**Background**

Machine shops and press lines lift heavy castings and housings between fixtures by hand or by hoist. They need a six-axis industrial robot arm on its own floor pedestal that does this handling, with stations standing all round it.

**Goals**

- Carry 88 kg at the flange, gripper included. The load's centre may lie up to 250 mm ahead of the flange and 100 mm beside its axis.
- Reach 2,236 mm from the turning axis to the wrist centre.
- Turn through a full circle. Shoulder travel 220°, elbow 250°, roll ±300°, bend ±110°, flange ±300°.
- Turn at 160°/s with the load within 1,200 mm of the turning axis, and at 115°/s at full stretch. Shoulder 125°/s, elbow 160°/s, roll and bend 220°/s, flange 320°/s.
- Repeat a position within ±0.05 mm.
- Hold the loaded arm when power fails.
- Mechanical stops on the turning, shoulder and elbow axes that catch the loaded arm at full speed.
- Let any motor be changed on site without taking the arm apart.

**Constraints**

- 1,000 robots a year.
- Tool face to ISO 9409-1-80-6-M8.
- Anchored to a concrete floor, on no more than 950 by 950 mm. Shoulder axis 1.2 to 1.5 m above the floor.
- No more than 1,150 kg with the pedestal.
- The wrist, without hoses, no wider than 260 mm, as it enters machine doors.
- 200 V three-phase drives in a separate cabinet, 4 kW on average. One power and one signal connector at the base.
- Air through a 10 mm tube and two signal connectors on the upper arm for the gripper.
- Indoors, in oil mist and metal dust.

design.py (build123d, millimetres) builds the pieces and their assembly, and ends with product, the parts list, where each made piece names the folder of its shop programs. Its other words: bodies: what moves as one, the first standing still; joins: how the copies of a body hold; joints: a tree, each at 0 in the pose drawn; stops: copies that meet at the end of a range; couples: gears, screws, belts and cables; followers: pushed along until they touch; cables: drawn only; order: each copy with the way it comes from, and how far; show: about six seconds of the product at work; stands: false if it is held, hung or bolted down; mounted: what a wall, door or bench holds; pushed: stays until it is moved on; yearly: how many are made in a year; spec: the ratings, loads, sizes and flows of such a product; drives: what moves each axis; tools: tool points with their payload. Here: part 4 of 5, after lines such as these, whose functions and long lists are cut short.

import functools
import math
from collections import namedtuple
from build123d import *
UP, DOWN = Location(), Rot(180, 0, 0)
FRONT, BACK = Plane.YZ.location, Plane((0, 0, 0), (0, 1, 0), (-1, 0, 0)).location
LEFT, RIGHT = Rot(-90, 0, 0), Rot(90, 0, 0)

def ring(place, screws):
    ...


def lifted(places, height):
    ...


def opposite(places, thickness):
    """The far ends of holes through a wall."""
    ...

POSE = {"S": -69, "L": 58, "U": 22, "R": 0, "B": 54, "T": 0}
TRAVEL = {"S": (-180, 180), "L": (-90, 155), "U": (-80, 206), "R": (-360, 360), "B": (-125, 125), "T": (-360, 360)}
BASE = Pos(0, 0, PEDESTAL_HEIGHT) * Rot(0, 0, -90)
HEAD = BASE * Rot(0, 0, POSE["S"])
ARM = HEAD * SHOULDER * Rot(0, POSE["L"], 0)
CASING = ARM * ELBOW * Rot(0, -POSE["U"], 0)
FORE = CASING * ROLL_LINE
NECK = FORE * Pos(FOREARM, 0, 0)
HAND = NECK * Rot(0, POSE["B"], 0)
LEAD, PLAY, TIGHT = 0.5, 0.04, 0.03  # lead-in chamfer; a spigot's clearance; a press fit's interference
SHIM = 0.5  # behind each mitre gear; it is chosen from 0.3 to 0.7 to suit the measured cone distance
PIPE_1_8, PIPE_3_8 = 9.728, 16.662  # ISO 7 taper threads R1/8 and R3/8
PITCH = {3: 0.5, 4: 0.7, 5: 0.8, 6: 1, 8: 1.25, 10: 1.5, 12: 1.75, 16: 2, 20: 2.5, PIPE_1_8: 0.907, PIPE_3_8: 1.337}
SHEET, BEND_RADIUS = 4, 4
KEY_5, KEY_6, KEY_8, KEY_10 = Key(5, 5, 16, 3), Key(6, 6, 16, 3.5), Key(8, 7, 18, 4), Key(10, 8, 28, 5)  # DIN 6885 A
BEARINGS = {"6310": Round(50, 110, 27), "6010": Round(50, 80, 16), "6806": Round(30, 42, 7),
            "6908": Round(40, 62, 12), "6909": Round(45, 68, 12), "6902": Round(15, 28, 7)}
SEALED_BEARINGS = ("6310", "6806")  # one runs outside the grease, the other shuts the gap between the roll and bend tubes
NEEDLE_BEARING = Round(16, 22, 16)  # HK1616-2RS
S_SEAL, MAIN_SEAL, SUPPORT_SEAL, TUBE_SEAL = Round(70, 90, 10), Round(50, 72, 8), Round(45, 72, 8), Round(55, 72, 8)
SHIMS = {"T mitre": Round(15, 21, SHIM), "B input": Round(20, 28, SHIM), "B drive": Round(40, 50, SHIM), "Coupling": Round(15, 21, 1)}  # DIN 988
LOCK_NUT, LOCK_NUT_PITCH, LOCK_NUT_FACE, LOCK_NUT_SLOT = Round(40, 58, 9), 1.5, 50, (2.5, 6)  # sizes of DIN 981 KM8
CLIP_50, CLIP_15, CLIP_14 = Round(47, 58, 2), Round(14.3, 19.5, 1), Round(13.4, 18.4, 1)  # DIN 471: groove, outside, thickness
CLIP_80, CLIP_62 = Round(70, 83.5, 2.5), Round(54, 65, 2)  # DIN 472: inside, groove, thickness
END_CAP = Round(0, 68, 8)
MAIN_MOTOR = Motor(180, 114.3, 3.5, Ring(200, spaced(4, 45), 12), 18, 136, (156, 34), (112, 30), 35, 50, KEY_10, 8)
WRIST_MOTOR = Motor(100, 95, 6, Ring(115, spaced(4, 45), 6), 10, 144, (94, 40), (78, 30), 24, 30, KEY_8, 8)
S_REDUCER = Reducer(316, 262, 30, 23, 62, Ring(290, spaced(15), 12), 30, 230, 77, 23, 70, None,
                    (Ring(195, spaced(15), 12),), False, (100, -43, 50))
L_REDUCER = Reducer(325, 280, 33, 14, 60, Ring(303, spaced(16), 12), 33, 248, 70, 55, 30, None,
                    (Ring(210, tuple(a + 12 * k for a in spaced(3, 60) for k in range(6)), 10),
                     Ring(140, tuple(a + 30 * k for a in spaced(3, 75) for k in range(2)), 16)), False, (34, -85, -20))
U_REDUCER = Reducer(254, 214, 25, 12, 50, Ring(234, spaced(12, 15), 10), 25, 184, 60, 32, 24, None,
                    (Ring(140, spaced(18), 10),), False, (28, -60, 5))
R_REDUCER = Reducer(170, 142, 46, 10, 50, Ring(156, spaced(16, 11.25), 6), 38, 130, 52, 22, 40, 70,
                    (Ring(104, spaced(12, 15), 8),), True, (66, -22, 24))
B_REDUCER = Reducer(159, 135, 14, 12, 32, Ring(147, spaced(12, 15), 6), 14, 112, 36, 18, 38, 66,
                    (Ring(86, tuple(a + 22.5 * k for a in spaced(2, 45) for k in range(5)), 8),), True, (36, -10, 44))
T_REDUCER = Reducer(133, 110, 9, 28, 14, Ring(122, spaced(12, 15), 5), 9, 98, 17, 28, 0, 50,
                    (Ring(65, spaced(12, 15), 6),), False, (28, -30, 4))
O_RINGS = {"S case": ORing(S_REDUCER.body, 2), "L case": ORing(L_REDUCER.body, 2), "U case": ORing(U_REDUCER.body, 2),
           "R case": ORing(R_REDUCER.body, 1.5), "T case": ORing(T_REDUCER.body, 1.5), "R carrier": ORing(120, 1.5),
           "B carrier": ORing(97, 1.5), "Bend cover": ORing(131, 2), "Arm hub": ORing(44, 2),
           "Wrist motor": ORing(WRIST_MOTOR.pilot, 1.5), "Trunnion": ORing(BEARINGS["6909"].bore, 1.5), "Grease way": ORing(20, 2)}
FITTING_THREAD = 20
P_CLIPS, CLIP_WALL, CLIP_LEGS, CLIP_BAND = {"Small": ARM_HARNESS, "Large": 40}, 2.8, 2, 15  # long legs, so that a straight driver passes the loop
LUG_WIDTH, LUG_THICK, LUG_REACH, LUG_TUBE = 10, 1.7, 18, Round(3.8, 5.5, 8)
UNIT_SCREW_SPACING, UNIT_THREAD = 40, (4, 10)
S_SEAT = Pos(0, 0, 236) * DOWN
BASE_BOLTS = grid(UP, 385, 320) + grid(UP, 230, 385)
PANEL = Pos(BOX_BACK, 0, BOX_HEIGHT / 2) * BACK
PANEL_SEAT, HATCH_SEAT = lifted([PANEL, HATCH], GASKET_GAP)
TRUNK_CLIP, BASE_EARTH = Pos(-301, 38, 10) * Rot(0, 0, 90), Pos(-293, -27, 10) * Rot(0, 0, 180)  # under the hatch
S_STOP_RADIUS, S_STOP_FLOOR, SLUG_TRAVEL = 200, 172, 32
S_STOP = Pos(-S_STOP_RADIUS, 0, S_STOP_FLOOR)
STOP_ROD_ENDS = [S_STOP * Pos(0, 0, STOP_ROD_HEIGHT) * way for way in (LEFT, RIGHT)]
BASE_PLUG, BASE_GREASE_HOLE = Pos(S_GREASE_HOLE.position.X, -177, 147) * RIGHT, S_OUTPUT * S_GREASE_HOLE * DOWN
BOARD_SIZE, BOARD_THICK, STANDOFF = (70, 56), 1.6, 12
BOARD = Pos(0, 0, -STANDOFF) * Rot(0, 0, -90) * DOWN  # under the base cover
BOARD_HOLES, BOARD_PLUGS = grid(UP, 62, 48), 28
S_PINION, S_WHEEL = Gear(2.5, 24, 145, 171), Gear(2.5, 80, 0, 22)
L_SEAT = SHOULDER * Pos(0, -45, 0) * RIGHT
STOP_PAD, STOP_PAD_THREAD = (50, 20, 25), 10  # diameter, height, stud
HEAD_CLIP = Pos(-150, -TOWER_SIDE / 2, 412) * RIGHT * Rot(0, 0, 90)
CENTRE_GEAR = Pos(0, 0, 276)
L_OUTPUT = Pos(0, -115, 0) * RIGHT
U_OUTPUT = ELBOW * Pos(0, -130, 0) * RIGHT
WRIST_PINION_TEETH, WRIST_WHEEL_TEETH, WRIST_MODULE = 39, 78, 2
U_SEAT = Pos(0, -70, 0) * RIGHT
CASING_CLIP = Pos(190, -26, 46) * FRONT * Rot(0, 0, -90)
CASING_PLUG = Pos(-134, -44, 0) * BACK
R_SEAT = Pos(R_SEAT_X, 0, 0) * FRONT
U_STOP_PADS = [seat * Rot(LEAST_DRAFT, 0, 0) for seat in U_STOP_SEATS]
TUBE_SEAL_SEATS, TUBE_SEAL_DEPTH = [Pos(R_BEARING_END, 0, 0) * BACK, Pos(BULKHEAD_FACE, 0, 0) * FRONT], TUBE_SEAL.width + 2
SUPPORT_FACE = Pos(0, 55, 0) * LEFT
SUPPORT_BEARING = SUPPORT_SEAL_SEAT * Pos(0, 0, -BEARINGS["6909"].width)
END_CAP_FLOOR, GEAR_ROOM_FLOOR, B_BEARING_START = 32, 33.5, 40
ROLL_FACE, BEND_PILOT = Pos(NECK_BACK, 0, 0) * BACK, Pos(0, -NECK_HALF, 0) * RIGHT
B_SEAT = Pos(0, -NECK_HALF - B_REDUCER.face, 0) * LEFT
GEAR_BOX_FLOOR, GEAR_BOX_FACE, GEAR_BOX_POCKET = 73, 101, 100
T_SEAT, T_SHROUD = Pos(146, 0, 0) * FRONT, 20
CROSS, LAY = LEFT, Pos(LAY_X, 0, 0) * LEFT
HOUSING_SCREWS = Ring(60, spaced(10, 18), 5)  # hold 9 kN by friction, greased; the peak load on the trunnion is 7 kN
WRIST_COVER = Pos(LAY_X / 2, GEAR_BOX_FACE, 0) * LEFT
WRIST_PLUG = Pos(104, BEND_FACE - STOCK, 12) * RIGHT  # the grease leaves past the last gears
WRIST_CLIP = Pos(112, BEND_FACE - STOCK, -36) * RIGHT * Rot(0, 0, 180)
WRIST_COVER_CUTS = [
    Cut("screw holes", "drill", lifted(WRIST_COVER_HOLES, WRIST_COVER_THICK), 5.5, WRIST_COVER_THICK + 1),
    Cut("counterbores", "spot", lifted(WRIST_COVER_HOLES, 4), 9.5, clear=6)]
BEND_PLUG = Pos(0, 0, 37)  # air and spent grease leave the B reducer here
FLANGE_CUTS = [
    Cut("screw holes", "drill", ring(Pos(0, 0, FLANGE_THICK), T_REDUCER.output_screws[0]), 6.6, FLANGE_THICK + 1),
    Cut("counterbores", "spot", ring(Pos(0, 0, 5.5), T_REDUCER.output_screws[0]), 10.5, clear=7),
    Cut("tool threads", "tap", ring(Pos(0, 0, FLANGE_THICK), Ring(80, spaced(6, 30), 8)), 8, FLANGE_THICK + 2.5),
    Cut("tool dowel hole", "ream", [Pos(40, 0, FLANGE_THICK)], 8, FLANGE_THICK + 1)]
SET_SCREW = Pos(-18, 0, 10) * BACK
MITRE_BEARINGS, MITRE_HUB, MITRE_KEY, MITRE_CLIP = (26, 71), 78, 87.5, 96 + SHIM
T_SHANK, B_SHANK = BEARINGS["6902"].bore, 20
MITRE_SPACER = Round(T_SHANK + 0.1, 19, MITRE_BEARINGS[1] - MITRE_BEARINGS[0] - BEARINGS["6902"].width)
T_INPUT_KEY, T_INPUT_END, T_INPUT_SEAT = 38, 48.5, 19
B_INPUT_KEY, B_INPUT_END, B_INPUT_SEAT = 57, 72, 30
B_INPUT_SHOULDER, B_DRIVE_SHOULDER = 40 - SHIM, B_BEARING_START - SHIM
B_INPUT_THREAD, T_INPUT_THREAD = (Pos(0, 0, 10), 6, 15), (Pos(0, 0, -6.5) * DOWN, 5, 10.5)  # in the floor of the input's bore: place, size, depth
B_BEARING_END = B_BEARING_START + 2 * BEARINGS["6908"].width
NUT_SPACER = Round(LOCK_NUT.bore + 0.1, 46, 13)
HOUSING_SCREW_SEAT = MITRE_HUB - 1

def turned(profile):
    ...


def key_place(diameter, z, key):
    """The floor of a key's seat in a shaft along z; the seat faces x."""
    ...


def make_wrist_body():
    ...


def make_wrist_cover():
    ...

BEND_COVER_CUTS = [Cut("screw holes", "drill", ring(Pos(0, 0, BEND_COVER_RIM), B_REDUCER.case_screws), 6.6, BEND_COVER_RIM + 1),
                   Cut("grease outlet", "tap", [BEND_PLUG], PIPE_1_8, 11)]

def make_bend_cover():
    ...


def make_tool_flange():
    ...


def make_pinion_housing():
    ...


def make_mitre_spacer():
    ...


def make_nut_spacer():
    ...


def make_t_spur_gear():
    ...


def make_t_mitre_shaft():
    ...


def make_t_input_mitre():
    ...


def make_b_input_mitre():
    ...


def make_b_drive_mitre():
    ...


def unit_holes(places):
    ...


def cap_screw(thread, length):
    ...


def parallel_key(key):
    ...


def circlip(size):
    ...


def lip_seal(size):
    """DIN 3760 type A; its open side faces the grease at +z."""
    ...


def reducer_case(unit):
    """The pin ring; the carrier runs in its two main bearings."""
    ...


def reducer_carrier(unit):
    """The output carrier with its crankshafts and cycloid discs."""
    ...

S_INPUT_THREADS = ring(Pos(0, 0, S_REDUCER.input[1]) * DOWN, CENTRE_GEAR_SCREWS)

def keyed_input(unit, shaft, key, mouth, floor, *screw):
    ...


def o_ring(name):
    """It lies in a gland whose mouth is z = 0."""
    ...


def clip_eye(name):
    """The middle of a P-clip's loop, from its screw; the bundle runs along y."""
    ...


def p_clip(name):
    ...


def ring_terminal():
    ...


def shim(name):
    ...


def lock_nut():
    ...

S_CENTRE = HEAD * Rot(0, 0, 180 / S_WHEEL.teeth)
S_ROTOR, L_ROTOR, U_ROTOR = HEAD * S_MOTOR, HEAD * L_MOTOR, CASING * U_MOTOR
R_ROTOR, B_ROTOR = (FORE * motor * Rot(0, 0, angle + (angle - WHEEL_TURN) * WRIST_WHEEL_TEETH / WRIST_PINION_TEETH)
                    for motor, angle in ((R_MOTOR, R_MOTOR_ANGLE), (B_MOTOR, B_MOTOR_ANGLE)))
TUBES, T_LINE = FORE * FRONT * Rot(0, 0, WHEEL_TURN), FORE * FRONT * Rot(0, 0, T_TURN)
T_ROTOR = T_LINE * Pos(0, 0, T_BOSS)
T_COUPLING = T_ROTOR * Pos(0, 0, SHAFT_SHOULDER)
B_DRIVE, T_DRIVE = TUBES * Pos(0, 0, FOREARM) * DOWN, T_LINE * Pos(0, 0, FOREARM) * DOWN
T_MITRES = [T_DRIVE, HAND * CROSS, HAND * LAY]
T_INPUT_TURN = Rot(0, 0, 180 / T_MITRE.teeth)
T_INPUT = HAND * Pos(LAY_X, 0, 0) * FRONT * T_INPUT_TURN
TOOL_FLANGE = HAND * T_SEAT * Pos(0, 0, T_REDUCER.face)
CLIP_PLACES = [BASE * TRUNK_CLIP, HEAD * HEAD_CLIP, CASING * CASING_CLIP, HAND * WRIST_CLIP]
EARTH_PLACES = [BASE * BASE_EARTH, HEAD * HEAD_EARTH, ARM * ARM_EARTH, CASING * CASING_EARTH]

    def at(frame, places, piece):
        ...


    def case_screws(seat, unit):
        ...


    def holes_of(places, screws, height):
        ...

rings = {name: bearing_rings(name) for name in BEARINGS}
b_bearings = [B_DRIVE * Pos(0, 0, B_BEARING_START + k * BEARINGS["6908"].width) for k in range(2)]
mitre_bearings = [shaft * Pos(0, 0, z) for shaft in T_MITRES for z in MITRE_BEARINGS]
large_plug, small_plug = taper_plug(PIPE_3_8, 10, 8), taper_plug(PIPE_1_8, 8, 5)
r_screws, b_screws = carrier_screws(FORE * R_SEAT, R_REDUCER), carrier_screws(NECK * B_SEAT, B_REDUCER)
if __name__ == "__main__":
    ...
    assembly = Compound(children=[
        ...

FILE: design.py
        NECK * FRONT * Pos(0, 0, END_CAP_FLOOR) * turned([(31, 0), (END_CAP.outside / 2, 0, LEAD), (END_CAP.outside / 2, END_CAP.width, LEAD), (0, END_CAP.width), (0, 5), (31, 5)]),  # Neck end cap-1
        B_DRIVE * make_b_drive_mitre(),  # B drive mitre-1
        *at(UP, b_bearings, rings["6908"][0]),  # Bearing 6908 inner
        *at(UP, b_bearings, rings["6908"][1]),  # Bearing 6908 outer
        B_DRIVE * Pos(0, 0, B_DRIVE_SHOULDER) * shim("B drive"),  # B drive shim-1
        B_DRIVE * Pos(0, 0, B_BEARING_END) * make_nut_spacer(),  # Nut spacer-1
        B_DRIVE * Pos(0, 0, B_BEARING_END + NUT_SPACER.width) * lock_nut(),  # Mitre lock nut-1
        NECK * Pos(-B_BEARING_START, 0, 0) * FRONT * circlip(CLIP_62),  # Neck circlip-1
        NECK * RIGHT * make_b_input_mitre(),  # B input mitre-1
        NECK * RIGHT * Pos(0, 0, B_INPUT_SHOULDER) * shim("B input"),  # B input shim-1
        NECK * RIGHT * key_place(B_SHANK, B_INPUT_KEY, KEY_6) * parallel_key(KEY_6),  # B input key-1
        NECK * RIGHT * Pos(0, 0, B_INPUT_SEAT) * DOWN * cap_screw(6, 55),  # B input screw-1
        HAND * B_SEAT * reducer_case(B_REDUCER),  # B reducer case-1
        NECK * B_SEAT * reducer_carrier(B_REDUCER),  # B reducer carrier-1
        NECK * B_SEAT * keyed_input(B_REDUCER, B_SHANK, KEY_6, B_REDUCER.input[2], *B_INPUT_THREAD),  # B reducer input-1
        *at(UP, b_screws, cap_screw(8, 70)),  # B carrier screw
        HAND * make_wrist_body(),  # Wrist body-1
        HAND * B_SEAT * DOWN * make_bend_cover(),  # Bend cover-1
        *at(HAND * B_SEAT * DOWN, BEND_COVER_CUTS[0].places, cap_screw(6, 45)),  # B case screw
        NECK * SUPPORT_BEARING * rings["6909"][0],  # Bearing 6909 inner-1
        NECK * SUPPORT_BEARING * rings["6909"][1],  # Bearing 6909 outer-1
        NECK * SUPPORT_FACE * DOWN * lip_seal(SUPPORT_SEAL),  # Support seal-1
        *at(UP, T_MITRES[1:], make_pinion_housing()),  # Pinion housing
        *at(UP, holes_of(T_MITRES[1:], HOUSING_SCREWS, HOUSING_SCREW_SEAT), cap_screw(5, 12)),  # Pinion housing screw
        *at(UP, T_MITRES, make_t_mitre_shaft()),  # T mitre shaft
        *at(UP, lifted([*T_MITRES, T_INPUT], MITRE_BEARINGS[0] - SHIM) + lifted(T_MITRES[1:], MITRE_CLIP - SHIM), shim("T mitre")),  # T mitre shim
        *at(UP, [shaft * key_place(T_SHANK, MITRE_KEY, KEY_5) for shaft in T_MITRES], parallel_key(KEY_5)),  # T mitre key

        *at(UP, mitre_bearings, rings["6902"][0]),  # Bearing 6902 inner
        *at(UP, mitre_bearings, rings["6902"][1]),  # Bearing 6902 outer
        *at(UP, lifted(T_MITRES, MITRE_BEARINGS[1] - MITRE_SPACER.width), make_mitre_spacer()),  # Mitre spacer
        *at(UP, lifted(T_MITRES[1:], MITRE_HUB), make_t_spur_gear()),  # T spur gear
        *at(UP, lifted(T_MITRES[1:], MITRE_CLIP), circlip(CLIP_15)),  # Spur circlip
        HAND * WRIST_COVER * make_wrist_cover(),  # Wrist cover-1
        *at(HAND * WRIST_COVER, WRIST_COVER_CUTS[1].places, cap_screw(5, 16)),  # Wrist cover screw
        HAND * WRIST_PLUG * small_plug,  # Small grease plug-4
        CASING * CASING_PLUG * small_plug,  # Small grease plug-5
        HAND * B_SEAT * DOWN * BEND_PLUG * small_plug,  # Small grease plug-6
        T_INPUT * make_t_input_mitre(),  # T input mitre-1
        T_INPUT * key_place(T_SHANK, T_INPUT_KEY, KEY_5) * parallel_key(KEY_5),  # T mitre key-4
        T_INPUT * Pos(0, 0, T_INPUT_SEAT) * DOWN * cap_screw(5, 40),  # T input screw-1
        HAND * T_SEAT * reducer_case(T_REDUCER),  # T reducer case-1
        HAND * T_SEAT * reducer_carrier(T_REDUCER),  # T reducer carrier-1
        HAND * T_SEAT * T_INPUT_TURN * keyed_input(T_REDUCER, T_SHANK, KEY_5, T_REDUCER.input[1], *T_INPUT_THREAD),  # T reducer input-1
        *at(HAND, case_screws(T_SEAT, T_REDUCER), cap_screw(5, 20)),  # T case screw
        TOOL_FLANGE * make_tool_flange(),  # Tool flange-1
        *at(TOOL_FLANGE, FLANGE_CUTS[1].places, cap_screw(6, 16)),  # Flange screw

        HEAD * S_SEAT * o_ring("S case"),  # S case O-ring-1
        BASE * BASE_GREASE_HOLE * o_ring("Grease way"),  # Grease way O-ring-1
        HEAD * L_SEAT * o_ring("L case"),  # L case O-ring-1
        *at(ARM, [L_OUTPUT * DOWN, U_OUTPUT * DOWN], o_ring("Arm hub")),  # Arm hub O-ring
        CASING * U_SEAT * o_ring("U case"),  # U case O-ring-1
        FORE * R_SEAT * o_ring("R case"),  # R case O-ring-1
        NECK * ROLL_FACE * o_ring("R carrier"),  # R carrier O-ring-1
        NECK * BEND_PILOT * o_ring("B carrier"),  # B carrier O-ring-1
        HAND * B_SEAT * Pos(0, 0, -B_REDUCER.spigot) * o_ring("Bend cover"),  # Bend cover O-ring-1
        HAND * CROSS * Pos(0, 0, GEAR_BOX_FLOOR) * o_ring("Trunnion"),  # Trunnion O-ring-1
        HAND * T_SEAT * o_ring("T case"),  # T case O-ring-1
        *at(UP, CLIP_PLACES[::3], p_clip("Large")),  # Large clip
        *at(UP, CLIP_PLACES[1:3], p_clip("Small")),  # Small clip
        *at(UP, lifted(CLIP_PLACES, CLIP_LEGS), cap_screw(6, 10)),  # Clip screw
        *at(UP, EARTH_PLACES, ring_terminal()),  # Earth terminal
        *at(UP, lifted(EARTH_PLACES, LUG_THICK), cap_screw(6, 10)),  # Earth screw
    ])


# ================================================================ the product
BLUE, GREEN, BLACK = "#1640b4 paint", "#bccb98 paint", "#17181a paint"
STEEL, GEAR_STEEL, ALLOY = "mild steel S235", "case-hardening steel 16MnCr5", "aluminium A356"
MADE = {
    (STEEL, GREEN): ["Pedestal foot", "Pedestal side", "Pedestal front"],
    (STEEL, "grey steel"): ["Pedestal top"],
    ("cast iron", BLUE): ["Base"],
    ("ductile iron", BLUE): ["Turning head", "Lower arm"],
    (ALLOY, BLUE): ["Elbow casing", "Forearm", "Wrist neck", "Wrist body"],
    ("aluminium 6061-T6", BLUE): ["Wrist cover", "Bend cover"],
    (GEAR_STEEL, "bright steel"): ["S pinion shaft", "S centre gear", "R pinion", "B pinion", "R wheel", "B wheel", "T spur gear",
                                   "T mitre shaft", "T input mitre", "B input mitre", "B drive mitre", "Shaft coupling", "Motor coupling"],
    ("steel C45", "bright steel"): ["R drive tube", "B drive tube", "T drive shaft", "Pinion housing", "Cable tube", "Tool flange"],
    ("free-cutting steel 11SMnPb30", "bright steel"): ["B wheel spacer", "Mitre spacer", "Nut spacer"],
    ("steel C45", "blackened steel"): ["Stop slug", "Stop rod"],
    (STEEL, BLUE): ["Connector panel", "Base cover", "Arm cover", "Harness plate"],
    (STEEL, BLACK): ["Head junction cover", "Elbow junction cover", "Service plate"],
    (STEEL, "zinc steel"): ["Hose guide", "Post foot", "Harness bracket"],
    ("aluminium 6063-T6", "aluminium"): ["Hose post"],
    ("FR4", "green plastic"): ["Supply board"],
    ("rubber NBR", "black rubber"): ["Panel gasket", "Hatch gasket"]}
# Screws are set with thread locker, but for the earth screws, whose seats stay bare. The reducers' flanges hold three times their rated torque by friction.
# The flat joints of forearm and wrist cover are closed with liquid gasket, which is not drawn
CAP_SCREWS = {  # size and count
    "Base bolt": ("M20x60", 8), "Base cover screw": ("M4x12", 4), "Panel screw": ("M6x16", 8), "Main connector screw": ("M4x8", 4),
    "Board screw": ("M3x8", 8), "S carrier screw": ("M12x45", 15), "S case screw": ("M12x50", 15), "Centre gear screw": ("M6x20", 6),
    "Pinion shaft screw": ("M8x80", 1), "Main motor screw": ("M12x35", 12), "Input gear screw": ("M8x25", 2), "L case screw": ("M12x55", 16),
    "L outer screw": ("M10x40", 18), "L inner screw": ("M16x45", 6), "Harness plate screw": ("M5x12", 4), "U carrier screw": ("M10x40", 18),
    "U case screw": ("M10x45", 12), "Wrist motor screw": ("M6x20", 12), "Pinion screw": ("M8x20", 2), "Junction cover screw": ("M6x12", 4),
    "Junction unit screw": ("M4x12", 10), "Service plate screw": ("M6x40", 2), "User connector screw": ("M4x8", 8), "Forearm screw": ("M10x45", 8),
    "Post foot screw": ("M6x20", 4), "Hose guide screw": ("M8x16", 2), "R case screw": ("M6x50", 16), "R carrier screw": ("M8x90", 12),
    "B carrier screw": ("M8x70", 10), "B case screw": ("M6x45", 12), "Pinion housing screw": ("M5x12", 20), "Wrist cover screw": ("M5x16", 8),
    "T case screw": ("M5x20", 12), "Flange screw": ("M6x16", 12), "Clip screw": ("M6x10", 4), "Earth screw": ("M6x10", 4),
    "Stop screw": ("M20x40", 1), "Mark screw": ("M6x10", 6), "Power connector screw": ("M5x8", 4), "Harness bracket screw": ("M5x16", 4),
    "Harness clamp screw": ("M6x40", 4), "Coupling screw": ("M5x12", 1), "B input screw": ("M6x55", 1), "T input screw": ("M5x40", 1)}
MOTOR_PARTS = {"frame": (BLACK, 0.25), "stator": ("copper", 0.37), "rotor": ("bright steel", 0.2), "brake": (BLACK, 0.15), "encoder": ("black plastic", 0.03)}
MOTORS = {  # name and grams
    "Main motor": ("AC servo motor 200 V 4.4 kW, 28.4 N m, to 4500 rpm, 180 flange, with 24 V brake and absolute encoder", 23500),
    "Elbow motor": ("AC servo motor 200 V 2.9 kW, 18.6 N m, to 4500 rpm, 180 flange, with 24 V brake and absolute encoder", 19500),
    "Wrist motor": ("AC servo motor 200 V 2 kW, 6.4 N m, to 6000 rpm, 100 flange, with shaft seal, 24 V brake and absolute encoder", 6800)}
RATIO = {"S": 35, "L": 185, "U": 141, "R": 50, "B": 51, "T": 57}
TILTING = {"S": 8800, "L": 11000, "U": 4000, "R": 1660, "B": 1600, "T": 780}  # N m, allowed in starting and stopping; twice this in an emergency stop
REDUCERS = {  # sizes, rated N m, and grams of case, carrier and input
    "S": (S_REDUCER, 1960, (13500, 26000, 2400)), "L": (L_REDUCER, 4900, (14000, 41000, 550)), "U": (U_REDUCER, 1900, (7500, 17000, 450)),
    "R": (R_REDUCER, 490, (3500, 5800, 600)), "B": (B_REDUCER, 412, (2000, 3500, 330)), "T": (T_REDUCER, 245, (900, 2400, 130))}


def place_of(frame, x=0, y=0, z=0):
    return [round(v, 4) for v in (frame * Pos(x, y, z)).position]


def way_of(frame, x=0, y=0, z=1):
    return [round(v, 6) for v in ((frame * Pos(x, y, z)).position - frame.position).normalized()]


def copies(name, *numbers):
    """The named copies of a piece; all of them, for a cap screw."""
    return [f"{name}-{k}" for k in numbers or range(1, CAP_SCREWS[name][1] + 1)]


def run(name, first, last):
    return copies(name, *range(first, last + 1))


def bearing(name, number=1):
    return [f"Bearing {name} inner-{number}", f"Bearing {name} outer-{number}"]


def seals(*names):
    return [f"{name} O-ring-1" for name in names]


def earth(number):
    return [f"Earth terminal-{number}", f"Earth screw-{number}"]


def motor_parts(name, number, rotor=True):
    return [f"{name} {part}-{number}" for part in MOTOR_PARTS if rotor or part != "rotor"]


def reducer_parts(axis, count=3):
    return [f"{axis} reducer {part}-1" for part in ("case", "carrier", "input")[:count]]


def thread(places, size, length, male=False, pitch=None):
    return [{"male": male, "d": size, "pitch": pitch or PITCH[size], "from": place_of(p), "to": place_of(p, z=-length)} for p in places]


def bought(name, finish, grams, material="alloy steel", **more):
    return {"bought": name, "finish": finish, "grams": grams, "material": material, **more}


def list_pieces():
    pieces = {name: {"folder": name.lower().replace(" ", "_"), "material": material, "finish": finish}
              for (material, finish), names in MADE.items() for name in names}
    pieces |= {name: {"bought": f"ISO4762 {size} 12.9"} for name, (size, _) in CAP_SCREWS.items()}
    pieces["Base bolt"]["finish"] = "blackened steel"
    for name in ("Main motor screw", "Junction unit screw", "Mark screw"):
        pieces[name] = {"bought": f"ISO4762 {CAP_SCREWS[name][0]} 8.8", "finish": "zinc steel"}
    for name, (sold_as, grams) in MOTORS.items():
        pieces |= {f"{name} {part}": bought(sold_as, finish, round(share * grams)) for part, (finish, share) in MOTOR_PARTS.items()}
        sizes = WRIST_MOTOR if name == "Wrist motor" else MAIN_MOTOR
        pieces[f"{name} rotor"]["threads"] = thread([Pos(0, 0, sizes.shaft_length)], sizes.end_thread, 2.5 * sizes.end_thread)
    for axis, (unit, rated, masses) in REDUCERS.items():
        sold_as = f"cycloidal reducer {unit.outside}, {RATIO[axis]} to 1, {rated} N m, with seal and main bearings for a tilting moment of {TILTING[axis]} N m"
        for part, grams in zip(("case", "carrier", "input"), masses):
            pieces[f"{axis} reducer {part}"] = bought(sold_as, BLUE if axis in "RT" and part == "case" else "grey steel", grams)
        if not unit.through:
            pieces[f"{axis} reducer carrier"]["threads"] = [
                hole for screws in unit.output_screws for hole in thread(ring(Pos(0, 0, unit.face), screws), screws.thread, 2 * screws.thread)]
    pieces["S reducer input"]["threads"] = thread(S_INPUT_THREADS, 6, 12)
    for axis, (place, size, depth) in (("B", B_INPUT_THREAD), ("T", T_INPUT_THREAD)):
        pieces[f"{axis} reducer input"]["threads"] = thread([place], size, depth)
    for name, (bore, outside, width) in BEARINGS.items():
        grams = round(0.002 * (outside ** 2 - bore ** 2) * width)
        sold_as = f"deep groove ball bearing {name}{'-2RS' * (name in SEALED_BEARINGS)} C3, {bore} x {outside} x {width}"
        for part in ("inner", "outer"):
            pieces[f"Bearing {name} {part}"] = bought(sold_as, "bright steel", grams, "bearing steel")
    for name, (bore, cord) in O_RINGS.items():
        pieces[f"{name} O-ring"] = bought(f"O-ring {bore} x {cord}, nbr 70", "black rubber", round(0.003 * bore * cord ** 2, 1), "rubber")
    for part in ("cup", "needles"):
        pieces[f"Needle bearing {part}"] = bought("drawn cup needle bearing HK1616-2RS, {} x {} x {}".format(*NEEDLE_BEARING), "bright steel", 7, "bearing steel")
    for name, (bore, outside, thickness) in SHIMS.items():
        grams = round(0.006 * (outside ** 2 - bore ** 2) * thickness, 1)
        pieces[f"{name} shim"] = bought(f"shim ring {bore} x {outside} x {thickness}, steel, DIN 988", "bright steel", grams, "spring steel")
    for name, size in P_CLIPS.items():
        pieces[f"{name} clip"] = bought(f"long-leg cable clamp {size} x {CLIP_BAND}, lined, for M6", "zinc steel", size, STEEL)
    for name, size in (("Head seal", S_SEAL), ("Main motor seal", MAIN_SEAL), ("Support seal", SUPPORT_SEAL), ("Roll tube seal", TUBE_SEAL)):
        pieces[name] = bought("rotary shaft seal {} x {} x {}, type A, fkm".format(*size), "black rubber", round(0.6 * size.bore), "rubber")
    for names, key in ((["Main motor key"], KEY_10), (["Wrist motor key"], KEY_8), (["R tube key", "B tube key", "B input key"], KEY_6),
                       (["T mitre key"], KEY_5)):
        for name in names:
            pieces[name] = bought("parallel key DIN 6885 A {} x {} x {}".format(*key), "bright steel", round(0.007 * key.width * key.height * key.length), "steel C45")
    panel_thread = thread([UP], FITTING_THREAD, SHEET + 6, True, 1)
    unit_threads = thread(opposite(unit_holes([UP]), 0), *UNIT_THREAD)
    return pieces | {
        "Floor anchor": bought("wedge anchor M20 with nut and washer", "zinc steel", 220),
        "Base dowel": {"bought": "ISO2338 12x30"},
        "Base diamond pin": bought("diamond dowel pin, hardened and ground, shank 12 p6 x 15, relieved head 11.95 x 15", "bright steel", 21),
        "Forearm dowel": {"bought": "ISO2338 8x20"},
        "Forearm diamond pin": bought("diamond dowel pin, hardened and ground, shank 8 p6 x 10, relieved head 7.97 x 10", "bright steel", 6),
        "Base washer": {"bought": "ISO7089 M20"},
        "Arm cover screw": {"bought": "ISO10642 M4x10", "finish": BLUE},
        "Post screw": {"bought": "ISO10642 M8x20"},
        "Board standoff": bought("hexagon standoff M3 x 12, tapped through", "brass", 2, "brass C360", threads=thread([Pos(0, 0, STANDOFF)], 3, STANDOFF)),
        "Power connector": bought("heavy-duty connector 32B, IP65, modular, 10 x 70 A, 9 x 40 A, 24 x 10 A and earth", "grey steel", 1100, "aluminium A380"),
        "Signal connector": bought("heavy-duty connector 10B, IP65, modular, 75 x 4 A and earth", "grey steel", 320, "aluminium A380"),
        "Earth terminal": bought("bare ring terminal 6 mm2, M6", "tin", 2, "copper"),
        "Set screw": {"bought": "ISO4026 M5x6"},
        "Sealing ring": bought("flat sealing ring DIN 7603 8 x 12 x 1, copper, for M8", "copper", 0.5, "copper"),
        "Service plate spacer": bought("round spacer M6 x 25, bore 6.4, outside 16, steel", "zinc steel", 33, STEEL),
        "User connector": bought("heavy-duty connector 6B, 24 contacts", "zinc steel", 220, "aluminium A380"),
        "Harness branch": bought("potted harness breakout, IP67, with two threaded inserts", "black plastic", 160, "PBT-GF30 V0", threads=unit_threads),
        "Battery pack": bought("lithium battery pack 3.6 V 2 Ah with protection diode, in an IP67 holder with two keyed encoder plugs", "grey plastic", 60, "ABS", threads=unit_threads),
        "Air fitting": bought("bulkhead push-in fitting for 10 mm tube, M20 x 1", "chrome", 45, "brass C360", threads=panel_thread),
        "Servo lamp": bought("signal lamp 24 V 1 W, red, M20 x 1", "#b03a34 plastic", 35, "PC", threads=panel_thread),
        "Panel nut": bought("panel nut M20 x 1", "zinc steel", 7, STEEL, threads=thread([Pos(0, 0, 5)], FITTING_THREAD, 5, pitch=1)),
        "Large grease plug": bought("taper screw plug DIN906 R3/8", "zinc steel", 14, STEEL, threads=thread([UP], PIPE_3_8, 10, True)),
        "Small grease plug": bought("taper screw plug DIN906 R1/8", "zinc steel", 4, STEEL, threads=thread([UP], PIPE_1_8, 8, True)),
        "Pinion circlip": bought("shaft circlip DIN 471 50 x 2", "blackened steel", 10, "spring steel", flexible=True),
        "Spur circlip": bought("shaft circlip DIN 471 15 x 1", "blackened steel", 1, "spring steel", flexible=True),
        "Forearm circlip": bought("bore circlip DIN 472 80 x 2.5", "blackened steel", 22, "spring steel", flexible=True),
        "Neck circlip": bought("bore circlip DIN 472 62 x 2", "blackened steel", 11, "spring steel", flexible=True),
        "Stop rod circlip": bought("shaft circlip DIN 471 14 x 1", "blackened steel", 1, "spring steel", flexible=True),
        "Mitre lock nut": bought("self-locking slotted round nut M40 x 1.5, 58 x 9", "bright steel", 85, "steel C45",
                                 threads=thread([Pos(0, 0, LOCK_NUT.width)], LOCK_NUT.bore, LOCK_NUT.width, pitch=LOCK_NUT_PITCH)),
        "Stop buffer": bought("hollow urethane buffer 40 x 13.5 x 40, 95 Shore A, ISO 10069-1", "black rubber", 54, "rubber"),
        "Slit grommet": bought("slit rubber grommet for a 36 mm hole, 36 x 28, 4 mm panel", "black rubber", 8, "rubber", flexible=True),
        "Harness clamp half": bought("clamp body DIN 3015-1, group 4, for 28 mm, in two halves", "black plastic", 22, "PA6"),
        "Tube snap ring": bought("snap ring for bores SB 42 x 1.5", "blackened steel", 3, "spring steel", flexible=True),
        "Stop pad": bought("urethane buffer 50 x 20, M10 stud 25 mm", "black rubber", 95, "rubber", threads=thread([UP], STOP_PAD_THREAD, STOP_PAD[2], True)),
        "Grommet": bought("rubber grommet for a 45 mm hole, 45 x 36, 4 mm panel", "black rubber", 10, "rubber", flexible=True),
        "Neck end cap": bought("sealing end cap 68 x 8, rubber-covered steel", BLUE, 40, "rubber")}


BASE_PINS, FOREARM_PINS = ["Base dowel-1", "Base diamond pin-1"], ["Forearm dowel-1", "Forearm diamond pin-1"]
BODIES = {
    "base": ["Pedestal foot-1"],
    "stop slug": ["Stop slug-1"],
    "head": ["Turning head-1", "S reducer case-1", "L reducer case-1", *run("Head seal", 1, 2), "Bearing 6310 outer-1", "Main motor seal-1",
             *copies("S case screw"), *copies("L case screw"), *motor_parts("Main motor", 1, False), *motor_parts("Main motor", 2, False),
             *run("Main motor screw", 1, 8), *run("Stop pad", 1, 2), *run("Large grease plug", 1, 2), "Head junction cover-1",
             *run("Junction cover screw", 1, 2), "Harness branch-1", "Battery pack-1", *run("Junction unit screw", 1, 4),
             *seals("S case", "L case"), "Small clip-1", "Clip screw-2", *earth(2), "Stop screw-1", *run("Mark screw", 1, 3)],
    "S rotor": ["Main motor rotor-1", "Main motor key-1", "S pinion shaft-1", "Pinion shaft screw-1", "Bearing 6310 inner-1", "Pinion circlip-1", "Sealing ring-1"],
    "S centre": ["S centre gear-1", "S reducer input-1", *copies("Centre gear screw")],
    "L rotor": ["Main motor rotor-2", "Main motor key-2", "L reducer input-1", "Input gear screw-1", "Sealing ring-2"],
    "lower arm": ["Lower arm-1", "L reducer carrier-1", "U reducer carrier-1", *copies("L outer screw"), *copies("L inner screw"),
                  *copies("U carrier screw"), *run("Large grease plug", 3, 4), "Arm cover-1", *run("Arm cover screw", 1, 4),
                  *run("Harness plate", 1, 4), *run("Slit grommet", 1, 2), *copies("Harness plate screw"), *run("Harness bracket", 1, 2),
                  *copies("Harness bracket screw"), *run("Harness clamp half", 1, 4), *copies("Harness clamp screw"),
                  *run("Arm hub O-ring", 1, 2), *earth(3), "Mark screw-6"],
    "U rotor": ["Elbow motor rotor-1", "Main motor key-3", "U reducer input-1", "Input gear screw-2", "Sealing ring-3"],
    "upper arm": ["Elbow casing-1", "Forearm-1", "U reducer case-1", "R reducer case-1", *copies("U case screw"), *copies("R case screw"),
                  *motor_parts("Elbow motor", 1, False), *run("Main motor screw", 9, 12), "Main motor seal-2", *run("Mark screw", 4, 5),
                  *[part for k in (1, 2, 3) for part in motor_parts("Wrist motor", k, False)], *copies("Wrist motor screw"),
                  *run("Wrist motor O-ring", 1, 3), *copies("Forearm screw"), *FOREARM_PINS, *copies("Small grease plug", 1, 2, 5),
                  "Bearing 6010 outer-1", "Elbow junction cover-1", *run("Junction cover screw", 3, 4), "Harness branch-2",
                  *run("Battery pack", 2, 3), *run("Junction unit screw", 5, 10), "Service plate-1", *copies("Service plate screw"),
                  *run("User connector", 1, 2), *copies("User connector screw"), "Air fitting-2", "Servo lamp-1", *run("Panel nut", 2, 3),
                  "Post foot-1", *copies("Post foot screw"), "Hose post-1", "Post screw-1", *run("Hose guide", 1, 2), *copies("Hose guide screw"),
                  *run("Grommet", 1, 2), *run("Service plate spacer", 1, 2), "Forearm circlip-1", *run("Roll tube seal", 1, 2), "Large grease plug-6",
                  *seals("U case", "R case"), "Small clip-2", "Clip screw-3", *earth(4), *run("Stop pad", 3, 4)],
    "R rotor": ["Wrist motor rotor-1", "Wrist motor key-1", "R pinion-1", "Pinion screw-1"],
    "R shaft": ["R drive tube-1", "R wheel-1", "R tube key-1", "R reducer input-1", "Bearing 6010 inner-1", "Bearing 6806 outer-1", "Tube snap ring-1"],
    "B rotor": ["Wrist motor rotor-2", "Wrist motor key-2", "B pinion-1", "Pinion screw-2"],
    "B shaft": ["B drive tube-1", "B wheel-1", "B tube key-1", "B drive mitre-1", "B drive shim-1", "Nut spacer-1", "Mitre lock nut-1", "Bearing 6806 inner-1",
                "B wheel spacer-1", "Needle bearing cup-1", "Needle bearing needles-1", *run("Bearing 6908 inner", 1, 2), *run("Bearing 6902 outer", 1, 2)],
    "T shaft": ["Wrist motor rotor-3", "Wrist motor key-3", "Motor coupling-1", "Set screw-1", "Shaft coupling-1", "T drive shaft-1", "Coupling screw-1",
                "Coupling shim-1", "Mitre spacer-1", "T mitre shaft-1", "T mitre key-1", "T mitre shim-1", *run("Bearing 6902 inner", 1, 2)],
    "neck": ["Wrist neck-1", "R reducer carrier-1", "B reducer carrier-1", *copies("R carrier screw"), *copies("B carrier screw"), "Support seal-1",
             "Small grease plug-3", "Neck end cap-1", *run("Bearing 6908 outer", 1, 2), "Bearing 6909 outer-1", "Neck circlip-1", *seals("R carrier", "B carrier")],
    "B input": ["B input mitre-1", "B input key-1", "B input shim-1", "B input screw-1", "B reducer input-1"],
    "wrist": ["Wrist body-1", "B reducer case-1", "T reducer case-1", "Bend cover-1", "Wrist cover-1", *copies("B case screw"),
              *copies("T case screw"), *copies("Wrist cover screw"), *copies("Small grease plug", 4, 6), *run("Pinion housing", 1, 2),
              *copies("Pinion housing screw"), "Bearing 6909 inner-1", *run("Bearing 6902 outer", 3, 6), *seals("Bend cover", "T case", "Trunnion"),
              "Large clip-2", "Clip screw-4"],
    "T cross": ["T mitre shaft-2", "T mitre key-2", "T spur gear-1", "Spur circlip-1", "Mitre spacer-2", *copies("T mitre shim", 2, 5), *run("Bearing 6902 inner", 3, 4)],
    "T lay": ["T mitre shaft-3", "T mitre key-3", "T spur gear-2", "Spur circlip-2", "Mitre spacer-3", *copies("T mitre shim", 3, 6), *run("Bearing 6902 inner", 5, 6)],
    "T input": ["T input mitre-1", "T mitre key-4", "T mitre shim-4", "T input screw-1", "T reducer input-1"],
    "flange": ["Tool flange-1", "T reducer carrier-1", *copies("Flange screw")]}


def hinge(name, on, moves, frame):
    joint = {"name": name, "type": "hinge", "on": on, "moves": moves, "at": place_of(frame), "axis": way_of(frame)}
    if name in TRAVEL:
        joint["range"] = [end - POSE[name] for end in TRAVEL[name]]
    return joint


JOINTS = [
    hinge("S", "base", "head", HEAD * S_SEAT * DOWN),
    hinge("L", "head", "lower arm", HEAD * L_SEAT * DOWN),
    hinge("U", "lower arm", "upper arm", CASING * U_SEAT),
    hinge("R", "upper arm", "neck", FORE * R_SEAT),
    hinge("B", "neck", "wrist", NECK * LEFT),
    hinge("T", "wrist", "flange", TOOL_FLANGE),
    {"name": "S stop", "type": "slide", "on": "base", "moves": "stop slug", "at": place_of(BASE * S_STOP), "axis": way_of(BASE * LEFT), "range": [-SLUG_TRAVEL, SLUG_TRAVEL]},
    *[hinge(name, on, name, frame) for name, on, frame in (
        ("S centre", "head", S_CENTRE * CENTRE_GEAR), ("S rotor", "head", S_ROTOR * DOWN), ("L rotor", "head", L_ROTOR * DOWN),
        ("U rotor", "upper arm", U_ROTOR), ("R shaft", "upper arm", FORE * R_SEAT), ("R rotor", "upper arm", R_ROTOR),
        ("B input", "wrist", NECK * B_SEAT), ("B shaft", "upper arm", B_DRIVE * DOWN), ("B rotor", "upper arm", B_ROTOR),
        ("T input", "wrist", HAND * T_SEAT), ("T lay", "wrist", HAND * LAY), ("T cross", "wrist", HAND * CROSS),
        ("T shaft", "upper arm", T_ROTOR))]]


def reduction(follows, axis, sense, member):
    return {"follows": follows, "drive": axis, "ratio": sense * RATIO[axis], "between": [f"{axis} reducer input-1", f"{axis} reducer {member}-1"], "unit": True}


def mesh(follows, drive, ratio, *gears):
    return {"follows": follows, "drive": drive, "ratio": ratio, "between": list(gears)}


# The concentric shafts couple the wrist axes: R also turns the B and T shafts once a turn, and B the T shaft, which the controller adds.
# The B input is counted against the swinging wrist, so its 1 to 1 mitre pair shows one turn less for each turn of B.
COUPLES = [
    reduction("S centre", "S", -1, "carrier"), reduction("L rotor", "L", 1, "carrier"), reduction("U rotor", "U", -1, "carrier"),
    reduction("R shaft", "R", 1, "carrier"), reduction("B input", "B", -1, "carrier"), reduction("T input", "T", 1, "carrier"),
    mesh("S rotor", "S centre", -S_WHEEL.teeth / S_PINION.teeth, "S pinion shaft-1", "S centre gear-1"),
    mesh("R rotor", "R shaft", -WRIST_WHEEL_TEETH / WRIST_PINION_TEETH, "R pinion-1", "R wheel-1"),
    mesh("B shaft", "B input", 1 / RATIO["B"] - 1, "B drive mitre-1", "B input mitre-1"),
    mesh("B rotor", "B shaft", -WRIST_WHEEL_TEETH / WRIST_PINION_TEETH, "B pinion-1", "B wheel-1"),
    mesh("T lay", "T input", -1, "T mitre shaft-3", "T input mitre-1"),
    mesh("T cross", "T lay", -1, "T spur gear-1", "T spur gear-2"),
    mesh("T shaft", "T cross", 1, "T mitre shaft-1", "T mitre shaft-2")]

FRAMES = {"base": BASE, "head": HEAD, "lower arm": ARM, "upper arm": CASING, "wrist": HAND}
SLEEVE, SHEATH = "#9da0a3 plastic", "black rubber"


def cable(diameter, finish, *runs):
    """Each run is a body and points in its frame; a point with six numbers also gives its direction."""
    points = [(body, point) for body, *rest in runs for point in rest]
    places = [Vector(place_of(FRAMES[body], *point[:3])) for body, point in points]
    through = []
    for k, (body, point) in enumerate(points):
        legs = [(b - a) / (b - a).length ** 2 for a, b in zip(places[max(k - 1, 0):k + 1], places[max(k, 1):k + 2])]
        way = way_of(FRAMES[body], *point[3:]) if len(point) == 6 else [round(v, 4) for v in sum(legs, Vector()).normalized()]
        through.append([body, list(places[k]), way])
    return {"d": diameter, "finish": finish, "through": through}


# Rails, all from the cabinet, where each has its breaker or fuse, and a two-channel stop circuit cuts the drives and drops the brakes:
#   drives   200 V three-phase, peak 70 A for S and L (5.5 mm2) and 45 A for U (3.5 mm2) on the power connector's 70 A contacts,
#            and peak 28 A for R, B and T (2 mm2) on its 40 A contacts; the rated currents are about half of these
#   brakes   24 V, 1 A each for S, L and U, 0.5 A each for R, B and T, one output for each; servo lamp 24 V, 0.05 A: its 10 A contacts
#   earth    6 mm2 from the power connector to a screw of its own on base, head, lower arm and elbow casing; a core in each motor's lead
#   encoders 24 V, 0.3 A, signal connector to the supply board, which gives 5 V, 1 A; with their data pairs and the user lines, 62 contacts
#   backup   3.6 V from three lithium packs, for S and L, U and R, B and T; each encoder's lead is plugged into its pack's holder
# Trunks, arm harness and motor leads are one loom that divides in two potted branches, so 200 V has no contact between base and motor.
# It is laid from the head: the trunks' contact modules go down the cable tube and clip into the connectors, and the elbow's end goes through the lower arm.
WIRE, TUBING = "#7fa81e plastic", "#6f9fd0 plastic"
HEAD_EYE, CASING_EYE = (*place_of(HEAD_CLIP * clip_eye("Small")), 1, 0, 0), (*place_of(CASING_CLIP * clip_eye("Small")), 0, 1, 0)
BOARD_IN, BOARD_OUT = (place_of(HATCH_SEAT * BOARD, side * BOARD_PLUGS, 0, BOARD_THICK) for side in (1, -1))
HARNESS_CREST = (36, 102, 577, -1, 0.72, 0)
HARNESS = [
    ("head", HARNESS_CREST, (-26, 141, 543), (-60, 155, 476), (-100, 152, 412), (-195, 135, 354), (-288, 40, 322), (-253, -85, 366), HEAD_EYE,
     (-42, -166, 397), (20, -285, 420), (140, -362, 450)),
    ("lower arm", (0, -380, 20), (0, -375, 162), (0, -350, 224), (0, -288, 250, 0, 1, 0), (0, -241, 250, 0, 1, 0), (0, -179, 276), (0, -153, 338, 0, 0, 1),
     (0, -153, 562, 0, 0, 1), (0, -179, 624), (0, -241, 650, 0, -1, 0), (0, -288, 650, 0, -1, 0), (0, -350, 676), (0, -375, 738), (0, -372, 870)),
    ("upper arm", (110, -362, 96), (196, -312, 106), (228, -238, 104), (224, -125, 94))]


def trunk(size, finish, start, clip, tube, *end):
    """From the panel through the clip on the base's floor and up the cable tube, where it twists with S."""
    return cable(size, finish, ("base", *start, (TRUNK_CLIP.position.X, *clip, 1, 0, 0), (-120, tube[1], clip[1] + 4, 1, 0, 0.1), (tube[0] - 28, tube[1], 80), (*tube, 150, 0, 0, 1)),
                 ("head", (*tube, 335, 0, 0, 1), *end))


def tool_line(a, b):
    """Through both hose guides and a loop for the wrist's turns to the clip, where the user's gripper takes it over; a and b place it in the bundle."""
    x, y, z = place_of(WRIST_CLIP * clip_eye("Large"), b, 0, a)
    return [("upper arm", (346 + a, 66, 478 + b), (330 + a, -24, 514 + b, 0, -1, 0), (350 + a, -110, 450 + b), (440 + a, -115, 230 + b), (520, -30 - a, 104 + b),
             (610, -a, 86 + b, 1, 0, 0), (760, -40 - a, 90 + b), (865 + b, -60 - a, -10), (915, -66 - a, -112 + b), (995, -76 - a, -122 + b), (1034 - b, -86 - a, -56)),
            ("wrist", (x + 30, y, z - 73), (x, y, z - 14, 0, 0, 1), (x, y, z + 10, 0, 0, 1))]


def head_lead(size, *points):
    return cable(size, SHEATH, ("head", *points))


def elbow_lead(size, *points):
    return cable(size, SHEATH, ("upper arm", *points))


def drip_loop(x, turn):
    """Under the elbow's junction cover, and up behind it."""
    return (x, 25, -16, 0, 0, -1), (x - turn, 37, -24 - turn, -1, 0.5, 0), (x - 2 * turn, 50, -16), (x - 2 * turn, 70, 66)


CABLES = [
    trunk(24, SHEATH, [(-382.6, 22, 47, 1, 0, 0)], (17.5, 33), (-6, 10),  # power
          (-27, 10, 533, 0, 0, 1), (-5, 13, 586), (47, 21.5, 608), (98, 30, 586), (120, 33, 533, 0, 0, -1)),
    trunk(16, SHEATH, [(-382.6, -32, 53, 1, 0.3, -0.2)], (-2.5, 33), (-6, -12),  # data and user lines
          (-14, -14, 533, 0, 0, 1), (-1, -7.5, 568.5), (31, 8, 583), (63, 23.5, 568.5), (76, 30, 533, 0, 0, -1)),
    cable(6, SHEATH, ("base", (-382.6, -41, 92, 1, 0, 0), (-320, -58, 90), (-262, -80, 90, 1, 0, 0), (-236, -54, 90, 0, 1, 0), (-262, -28, 90, -1, 0, 0),
                      (*BOARD_IN, 0, 0, 1))),  # 24 V to the board, with a loop for lifting the hatch
    trunk(6, SHEATH, [(*BOARD_OUT, 0, 0, -1), (-330, 54, 88), (-364, 50, 44), (-346, 24, 20)], (14.5, 17.3), (14, 12),  # 5 V from the board
          (20, 44, 533, 0, 0, 1), (44, 46, 558), (68, 48, 533, 0, 0, -1)),
    trunk(10, TUBING, [(-373.6, -81, 95, 1, 0, 0), (-345, -73, 82), (-340, -46, 44), (-332, -12, 22)], (3.5, 19.3), (13, -8),  # air
          (40, -30, 520), (78, -14, 562), (90, 38, 568), HARNESS_CREST),
    cable(10, TUBING, *HARNESS,  # the same tube, on inside the harness
          ("upper arm", CASING_EYE, (221, 14, 80), (224, 62, 100), (190, 96, 122), (154, 97, 164), (150, 125, 192, 0, 1, 0))),
    cable(52, SLEEVE, ("base", (0, 0, 150), (0, 0, 335))),  # sleeve in the cable tube
    cable(28, SHEATH, ("head", (98, 54, 534, -0.5, 0.38, 1)), *HARNESS, ("upper arm", CASING_EYE, (201, 12, 62, -0.3, 1, -0.34))),  # arm harness
    cable(66, SLEEVE, ("head", (96, 96, 590), (34, 140, 562), (-34, 156, 480), *HARNESS[0][4:8])),  # its sleeve
    cable(110, SLEEVE, ("head", (16, 104, 585), (-6, 112, 515), (-30, 120, 445))),  # its cuff
    cable(80, SLEEVE, ("head", (2, 40, 505), (22, 42, 578), (98, 50, 584))),  # the cuff's flap over the trunks
    cable(4.5, WIRE, ("base", (-382.6, 6, 107, 1, 0, 0), (-346, -18, 90), (-330, -52, 58), (-334, -42, 22), (-311, -27, 12.8, 1, 0, -0.1))),  # earth of the base
    cable(4.5, WIRE, ("head", (98, 24, 503, 0, 0, -1), (100, 23, 466), (117, 20, 434), (120, 10.8, 394, 0, 0, -1))),  # of the head
    cable(4.5, WIRE, ("lower arm", (0, -253.5, 650, 0, 0, -1), (0, -256, 606), (0, -244.8, 576, 0, 0.2, -1))),  # of the lower arm, from between the clamps
    cable(4.5, WIRE, ("upper arm", (158, 18, 75, 0, 0, 1), (137, 15, 98), (116, 10, 76), (114, 2.8, 28, 0, 0, -1))),  # of the elbow casing
    head_lead(8, (98, 60, 503), (98, 60, 484)),  # encoder lines to the packs
    elbow_lead(8, (180, 50, 45), (180, 50, 26)),
    elbow_lead(8, (214, 50, 58, 1, 0, 0), (247, 50, 23, 0, 0, -1), (208, 50, -12, -1, 0, 0)),

    head_lead(14, (124, 62, 533, 0, 0, 1), (80, 84, 608), (-10, 112, 596), (-113, 108, 555, -1, 0, 0)),  # S motor
    head_lead(6, (119.5, 40, 474, 1, 0.2, 0.2), (140, 48, 498), (138, 62, 566), (80, 80, 626), (-90, 100, 634), (-130, 68, 632, 0, -1, 0)),  # S encoder
    head_lead(14, (125, 28, 503, 0.1, 0, -1), (128, 32, 396), (140, 96, 338), (205, 152, 335), (285, 160, 350), (320, 160, 421, 0, 0, 1)),  # L motor
    head_lead(6, (84, 31, 466.5, 0, 0, -1), (80, 46, 375), (100, 110, 338), (200, 194, 340), (300, 234, 385), (320, 237, 472, 0, 0, 1)),  # L encoder
    elbow_lead(14, (166, 43, 75, -0.6, 0, 1), (124, 44, 113), (40, 44, 118), (-72, 64, 110), (-108, 86, 17, 0, 0, -1)),  # U motor
    elbow_lead(6, (166, 24, -19.5, 0, 0, -1), (146, 36, -43, -1, 0.6, 0), (126, 48, -19.5, 0, 0, 1), (125, 70, 66), (104, 92, 104), (20, 150, 94), (-46, 163, 66), (-63, 163, 9, 0, 0, -1)),  # U encoder
    elbow_lead(10, (162, 57, 75, -0.6, 0, 1), (128, 62, 116), (84, 108, 150), (44, 112, 196), (29, 79, 210, 0, -1, 0)),  # T motor
    elbow_lead(10, (182, 42, 75, -0.6, 0, 1), (136, 42, 126), (60, 42, 140), (-70, 52, 158), (-100, 14, 280), (-66, -30, 400), (14, -53, 440), (54, -53, 393, 0, 0, -1)),  # R motor
    elbow_lead(10, (180, 55, 75, -0.6, 0, 1), (136, 54, 128), (60, 56, 140), (-74, 70, 162), (-100, 40, 280), (-66, 30, 400), (14, 53, 440), (54, 53, 393, 0, 0, -1)),  # B motor
    elbow_lead(6, (194, 24, -19.5, 0, 0, -1), *drip_loop(194, 41)[1:], (70, 70, 122), (-72, 62, 146), (-110, 20, 276), (-88, -42, 376), (-54, -53, 396), (-29, -53, 365, 0, 0, -1)),  # R encoder
    elbow_lead(6, (171, 24, 11, 1, 0, -1), *drip_loop(180, 31), (76, 70, 131), (-66, 80, 158), (-104, 52, 276), (-88, 46, 376), (-54, 53, 396), (-29, 53, 365, 0, 0, -1)),  # B encoder
    elbow_lead(6, (199, 24, 11, 1, 0, -1), *drip_loop(208, 51), (66, 80, 116), (-36, 92, 176), (-54, 51, 210, 0, -1, 0)),  # T encoder
    elbow_lead(11, (208, 50, 75, -0.6, 0, 1), (184, 60, 101), (146, 102, 132), (112, 112, 190), (86, 114, 292), (84, 135, 326, 0, 1, 0.8)),  # user connectors
    elbow_lead(11, (194, 52, 75, -0.6, 0, 1), (168, 62, 104), (126, 92, 138), (90, 110, 190), (70, 135, 248, -0.2, 1, 0.8)),
    elbow_lead(5, (200, 40, 75, -0.6, 0, 1), (172, 52, 106), (150, 80, 136), (130, 112, 190), (146, 112, 226), (146, 125, 254, 0, 1, 0.6)),  # lamp, two cores
    cable(64, "#5c5f62 plastic", ("upper arm", (-100, 14, 280), (-68, -4, 390), (39, -6, 470), (150, 0, 478), (222, 0, 428))),  # sleeve over the wrist motors' plugs
    cable(30, SLEEVE, ("head", (-160, -30, 645, 0, 0, 1), (-215, -40, 722), (-280, -40, 660), (-298, -30, 540), (-300, 10, 420), (-280, 120, 372),  # spiral wrap on a spare
                       (-190, 218, 312), (-182, 232, 212), (-232, 188, 192), (-256, 114, 268), (-272, 70, 326))),  # user line, tied to motor and harness
    cable(10, TUBING, ("upper arm", (150, 159, 192, 0, 1, 0), (139, 188, 186), (110, 199, 171), (50, 166, 150), (-55, 140, 168), (-98, 130, 290), (-40, 120, 420), (70, 100, 478),  # tool's air
                       (190, 90, 480), (296, 108, 474)), *tool_line(0, 9)),
    cable(22, "#8f9aa6 plastic", ("upper arm", (110, 199, 171), (50, 166, 150), (-55, 140, 168), (-98, 130, 290), (-40, 120, 420), (70, 100, 478), (190, 90, 480))),  # its wrap
    *[cable(16, SHEATH, ("upper arm", (x - 44, 163, z, -1, 0, 0), *turn,  # tool cables
                         (4, 150, 112 + k), (160, 145, 122 + k), (272 - k, 130, 182 + k), (362 - k, 100, 330)), *tool_line(8 - k, -4))
      for k, x, z, turn in ((0, 84, 326, [(-40, 156, 339), (-106, 146, 320), (-135, 140, 253), (-100, 145, 150)]),
                            (16, 70, 248, [(-65, 165, 266), (-105, 165, 252), (-133, 162, 178), (-99, 157, 134)]))]]


def put(what, frame=None, travel=0):
    """A step of assembly; the pieces come in against the frame's z."""
    step = {"put": [what] if isinstance(what, str) else what}
    return step | {"from": way_of(frame), "travel": travel} if frame else step


def put_each(names, frame, travel):
    return [put(name, frame, travel) for name in names]


def group(name, *steps):
    return {"group": name, "steps": list(steps)}


def put_key(name, shaft):
    return put(name, shaft * FRONT, 12)


def put_hidden_key(name, shaft, lift):
    """A key that is brought in along its shaft and dropped into its seat."""
    return {"put": [name], "path": [[lift * v for v in way_of(shaft * FRONT)], [80 * v for v in way_of(shaft)]]}


def geared_motor(axis, name, number, key, rotor):
    return group(f"{axis} drive", put(motor_parts(name, number)), put_key(f"Main motor key-{key}", rotor),
                 *put_each([f"{axis} reducer input-1", f"Sealing ring-{key}", f"Input gear screw-{key - 1}"], rotor, 60))


def mitre_in_bearings(number, housing):
    """Both inner rings are pressed onto the shaft, which stands on its head, with their spacer between; the housing slides over the outer rings."""
    shaft = T_MITRES[number - 1]
    return [put(f"T mitre shaft-{number}"), put(f"T mitre shim-{number}", shaft, 80), put(bearing("6902", 2 * number - 1), shaft, 80),
            put(f"Mitre spacer-{number}", shaft, 80), put(housing, shaft, 90), put(bearing("6902", 2 * number), shaft, 90)]


def mitre_cartridge(name, number):
    return group(name, *mitre_in_bearings(number + 1, f"Pinion housing-{number}"), put_key(f"T mitre key-{number + 1}", T_MITRES[number]))


ORDER = [
    put("Pedestal foot-1"), put(run("Pedestal side", 1, 2), UP, 50), put("Pedestal front-1", RIGHT, 50), put("Pedestal front-2", LEFT, 50),
    put("Pedestal top-1", UP, 50), put(run("Floor anchor", 1, 4), UP, 60), put(BASE_PINS, UP, 40),

    # The cable tube is pressed in while the carrier's bare back lies on a ring anvil; the centre gear then goes on over the tube.
    group("S reducer", put(reducer_parts("S")), put("Cable tube-1", DOWN, 190), put("S centre gear-1", UP, 60), put(copies("Centre gear screw"), UP, 70)),
    group("turning unit", put("Turning head-1"), *put_each(["Head seal-1", *seals("S case"), "@S reducer"], DOWN, 120), put(copies("S case screw"), DOWN, 70),
          group("base", put("Base-1"), put(["Stop slug-1", *run("Stop buffer", 1, 2), *seals("Grease way")], UP, 90), put("Stop rod-1", BASE * LEFT, 260),
                *[put(f"Stop rod circlip-{k}", BASE * end, 10) for k, end in enumerate(STOP_ROD_ENDS, 1)], put("Large grease plug-5", BASE * RIGHT, 30)),
          put("Stop screw-1", DOWN, 60), put("@base", DOWN, 110), put(copies("S carrier screw"), DOWN, 200)),
    put("@turning unit", UP, 50),
    *[{"put": [f"{name}-{k}"], "path": [[0, 0, 70], [400 * v for v in way_of(BASE, *bolt.position)]]}
      for name in ("Base washer", "Base bolt") for k, bolt in enumerate(BASE_BOLTS, 1)],
    put("Head seal-2", UP, 100),
    group("S drive", put("S pinion shaft-1"), put(bearing("6310"), UP, 80), put("Pinion circlip-1", UP, 60),
          group("S motor", put(motor_parts("Main motor", 1)), put_key("Main motor key-1", S_ROTOR)), put("@S motor", UP, 60),
          *put_each(["Sealing ring-1", "Pinion shaft screw-1"], DOWN, 150)),
    put("@S drive", UP, 190), put(run("Main motor screw", 1, 4), UP, 170),
    put("Stop pad-1", UP, 30), put("Stop pad-2", HEAD * FRONT, 30), put("Large grease plug-1", UP, 30),
    group("panel", put("Connector panel-1"), put(["Power connector-1", "Signal connector-1"], BASE * PANEL, 20),
          put(copies("Power connector screw") + copies("Main connector screw"), BASE * PANEL, 60),
          put("Air fitting-1", BASE * PANEL, 20), put("Panel nut-1", BASE * FRONT, 20)),
    group("base cover", put("Base cover-1"), put(run("Board standoff", 1, 4), DOWN, 20), put(run("Board screw", 1, 4), UP, 20),
          put("Supply board-1", DOWN, 20), put(run("Board screw", 5, 8), DOWN, 20)),
    *put_each(["Large clip-1", "Clip screw-1", *earth(1)], UP, 160),
    *put_each(["Panel gasket-1", "@panel"], BASE * PANEL, 60), put(copies("Panel screw"), BASE * PANEL, 30),
    *put_each(["Hatch gasket-1", "@base cover"], UP, 40), put(copies("Base cover screw"), UP, 20),

    put(seals("L case"), HEAD * RIGHT, 60), put(reducer_parts("L", 2), HEAD * RIGHT, 120), put(copies("L case screw"), HEAD * RIGHT, 80),
    put("Main motor seal-1", HEAD * LEFT, 80),
    geared_motor("L", "Main motor", 2, 2, L_ROTOR), put("@L drive", HEAD * LEFT, 140), put(run("Main motor screw", 5, 8), HEAD * LEFT, 170),
    put(["Large grease plug-2", *run("Mark screw", 1, 3)], HEAD * LEFT, 60),
    group("arm", put("Lower arm-1"), put([*run("Arm hub O-ring", 1, 2), "Mark screw-6"], HEAD * LEFT, 20)),
    put("@arm", HEAD * RIGHT, 80), put(copies("L outer screw") + copies("L inner screw") + ["Large grease plug-3"], HEAD * RIGHT, 140),
    put("Arm cover-1", HEAD * LEFT, 20), put(run("Arm cover screw", 1, 4), HEAD * LEFT, 20),

    group("elbow", put("Elbow casing-1"), put(seals("U case"), CASING * RIGHT, 50), put(reducer_parts("U", 2), CASING * RIGHT, 100),
          put(copies("U case screw"), CASING * RIGHT, 70),
          put("Main motor seal-2", CASING * LEFT, 40), geared_motor("U", "Elbow motor", 1, 3, U_ROTOR), put("@U drive", CASING * LEFT, 100),
          put(run("Main motor screw", 9, 12), CASING * LEFT, 150), put("Small grease plug-5", CASING * BACK, 20),
          put(run("Mark screw", 4, 5), CASING * LEFT, 40), put(FOREARM_PINS, FORE * FRONT, 30)),
    put("@elbow", CASING * LEFT, 60), put(copies("U carrier screw") + ["Large grease plug-4"], CASING * RIGHT, 120),

    group("R tube", put("R drive tube-1"), put(bearing("6010"), FORE * BACK, 60), put_key("R tube key-1", TUBES)),
    group("B tube", put("B drive tube-1"), put(["Needle bearing cup-1", "Needle bearing needles-1"], FORE * FRONT, 260), put(bearing("6806"), FORE * BACK, 40)),
    # Each tube stands on its front end while its wheel is pressed on.
    group("forearm", put("Forearm-1"), *[put(f"Roll tube seal-{k}", FORE * seat, 90) for k, seat in enumerate(TUBE_SEAL_SEATS, 1)],
          put("@R tube", FORE * BACK, 560), put("Forearm circlip-1", FORE * BACK, 60), put("R wheel-1", FORE * BACK, 90),
          put("@B tube", FORE * BACK, 730), *put_each(["Tube snap ring-1", "B wheel spacer-1"], FORE * BACK, 40), put_hidden_key("B tube key-1", B_DRIVE, 4),
          put("B wheel-1", FORE * BACK, 40), *[put(f"Stop pad-{k}", FORE * pad, 30) for k, pad in enumerate(U_STOP_PADS, 3)]),
    put("@forearm", FORE * FRONT, 40), put(copies("Forearm screw"), FORE * BACK, 420),

    group("inner shafts", *mitre_in_bearings(1, "B drive mitre-1"), put("B drive shim-1", B_DRIVE, 130), put("Coupling shim-1", B_DRIVE, 90),
          put_hidden_key("T mitre key-1", T_DRIVE, 3.2), *put_each(["Shaft coupling-1", "Coupling screw-1"], B_DRIVE, 90)),
    group("neck", put("Wrist neck-1"), put(bearing("6908", 2), FORE * FRONT, 130), put(bearing("6908", 1), FORE * FRONT, 130),
          put("Neck circlip-1", FORE * FRONT, 110), put(bearing("6909"), NECK * LEFT, 30), put("Support seal-1", NECK * LEFT, 20),
          put("@inner shafts", FORE * FRONT, 220), *put_each(["Nut spacer-1", "Mitre lock nut-1", *seals("R carrier")], FORE * BACK, 190),
          put(reducer_parts("R"), FORE * BACK, 30), put(copies("R carrier screw"), FORE * BACK, 110),
          put("Neck end cap-1", FORE * FRONT, 30), put(seals("B carrier"), NECK * RIGHT, 20), put("Small grease plug-3", NECK * LEFT, 20)),
    put(seals("R case"), FORE * FRONT, 190), put("@neck", FORE * FRONT, 210), put(copies("R case screw"), FORE * FRONT, 70),
    put("T drive shaft-1", FORE * BACK, 790), put(run("Wrist motor O-ring", 1, 3), FORE * BACK, 40),
    *[group(f"{axis} motor", put(motor_parts("Wrist motor", k)), put_key(f"Wrist motor key-{k}", rotor), put(hub, rotor, 40), put(screw, way, 30))
      for k, axis, rotor, hub, screw, way in ((1, "R", R_ROTOR, "R pinion-1", "Pinion screw-1", R_ROTOR), (2, "B", B_ROTOR, "B pinion-1", "Pinion screw-2", B_ROTOR),
                                              (3, "T", T_ROTOR, "Motor coupling-1", "Set screw-1", T_COUPLING * SET_SCREW))],
    *put_each(["@T motor", "@R motor", "@B motor"], FORE * BACK, 70), put(copies("Wrist motor screw"), FORE * BACK, 150),

    put("Wrist body-1", HAND * FRONT, 180),
    group("B mitre", put("B input mitre-1"), put("B input shim-1", NECK * RIGHT, 40), put_key("B input key-1", NECK * RIGHT)),
    group("B reducer", put(reducer_parts("B")), *put_each(["@B mitre", "B input screw-1"], NECK * LEFT, 70)),
    put("@B reducer", HAND * RIGHT, 70), put(copies("B carrier screw"), HAND * RIGHT, 90),
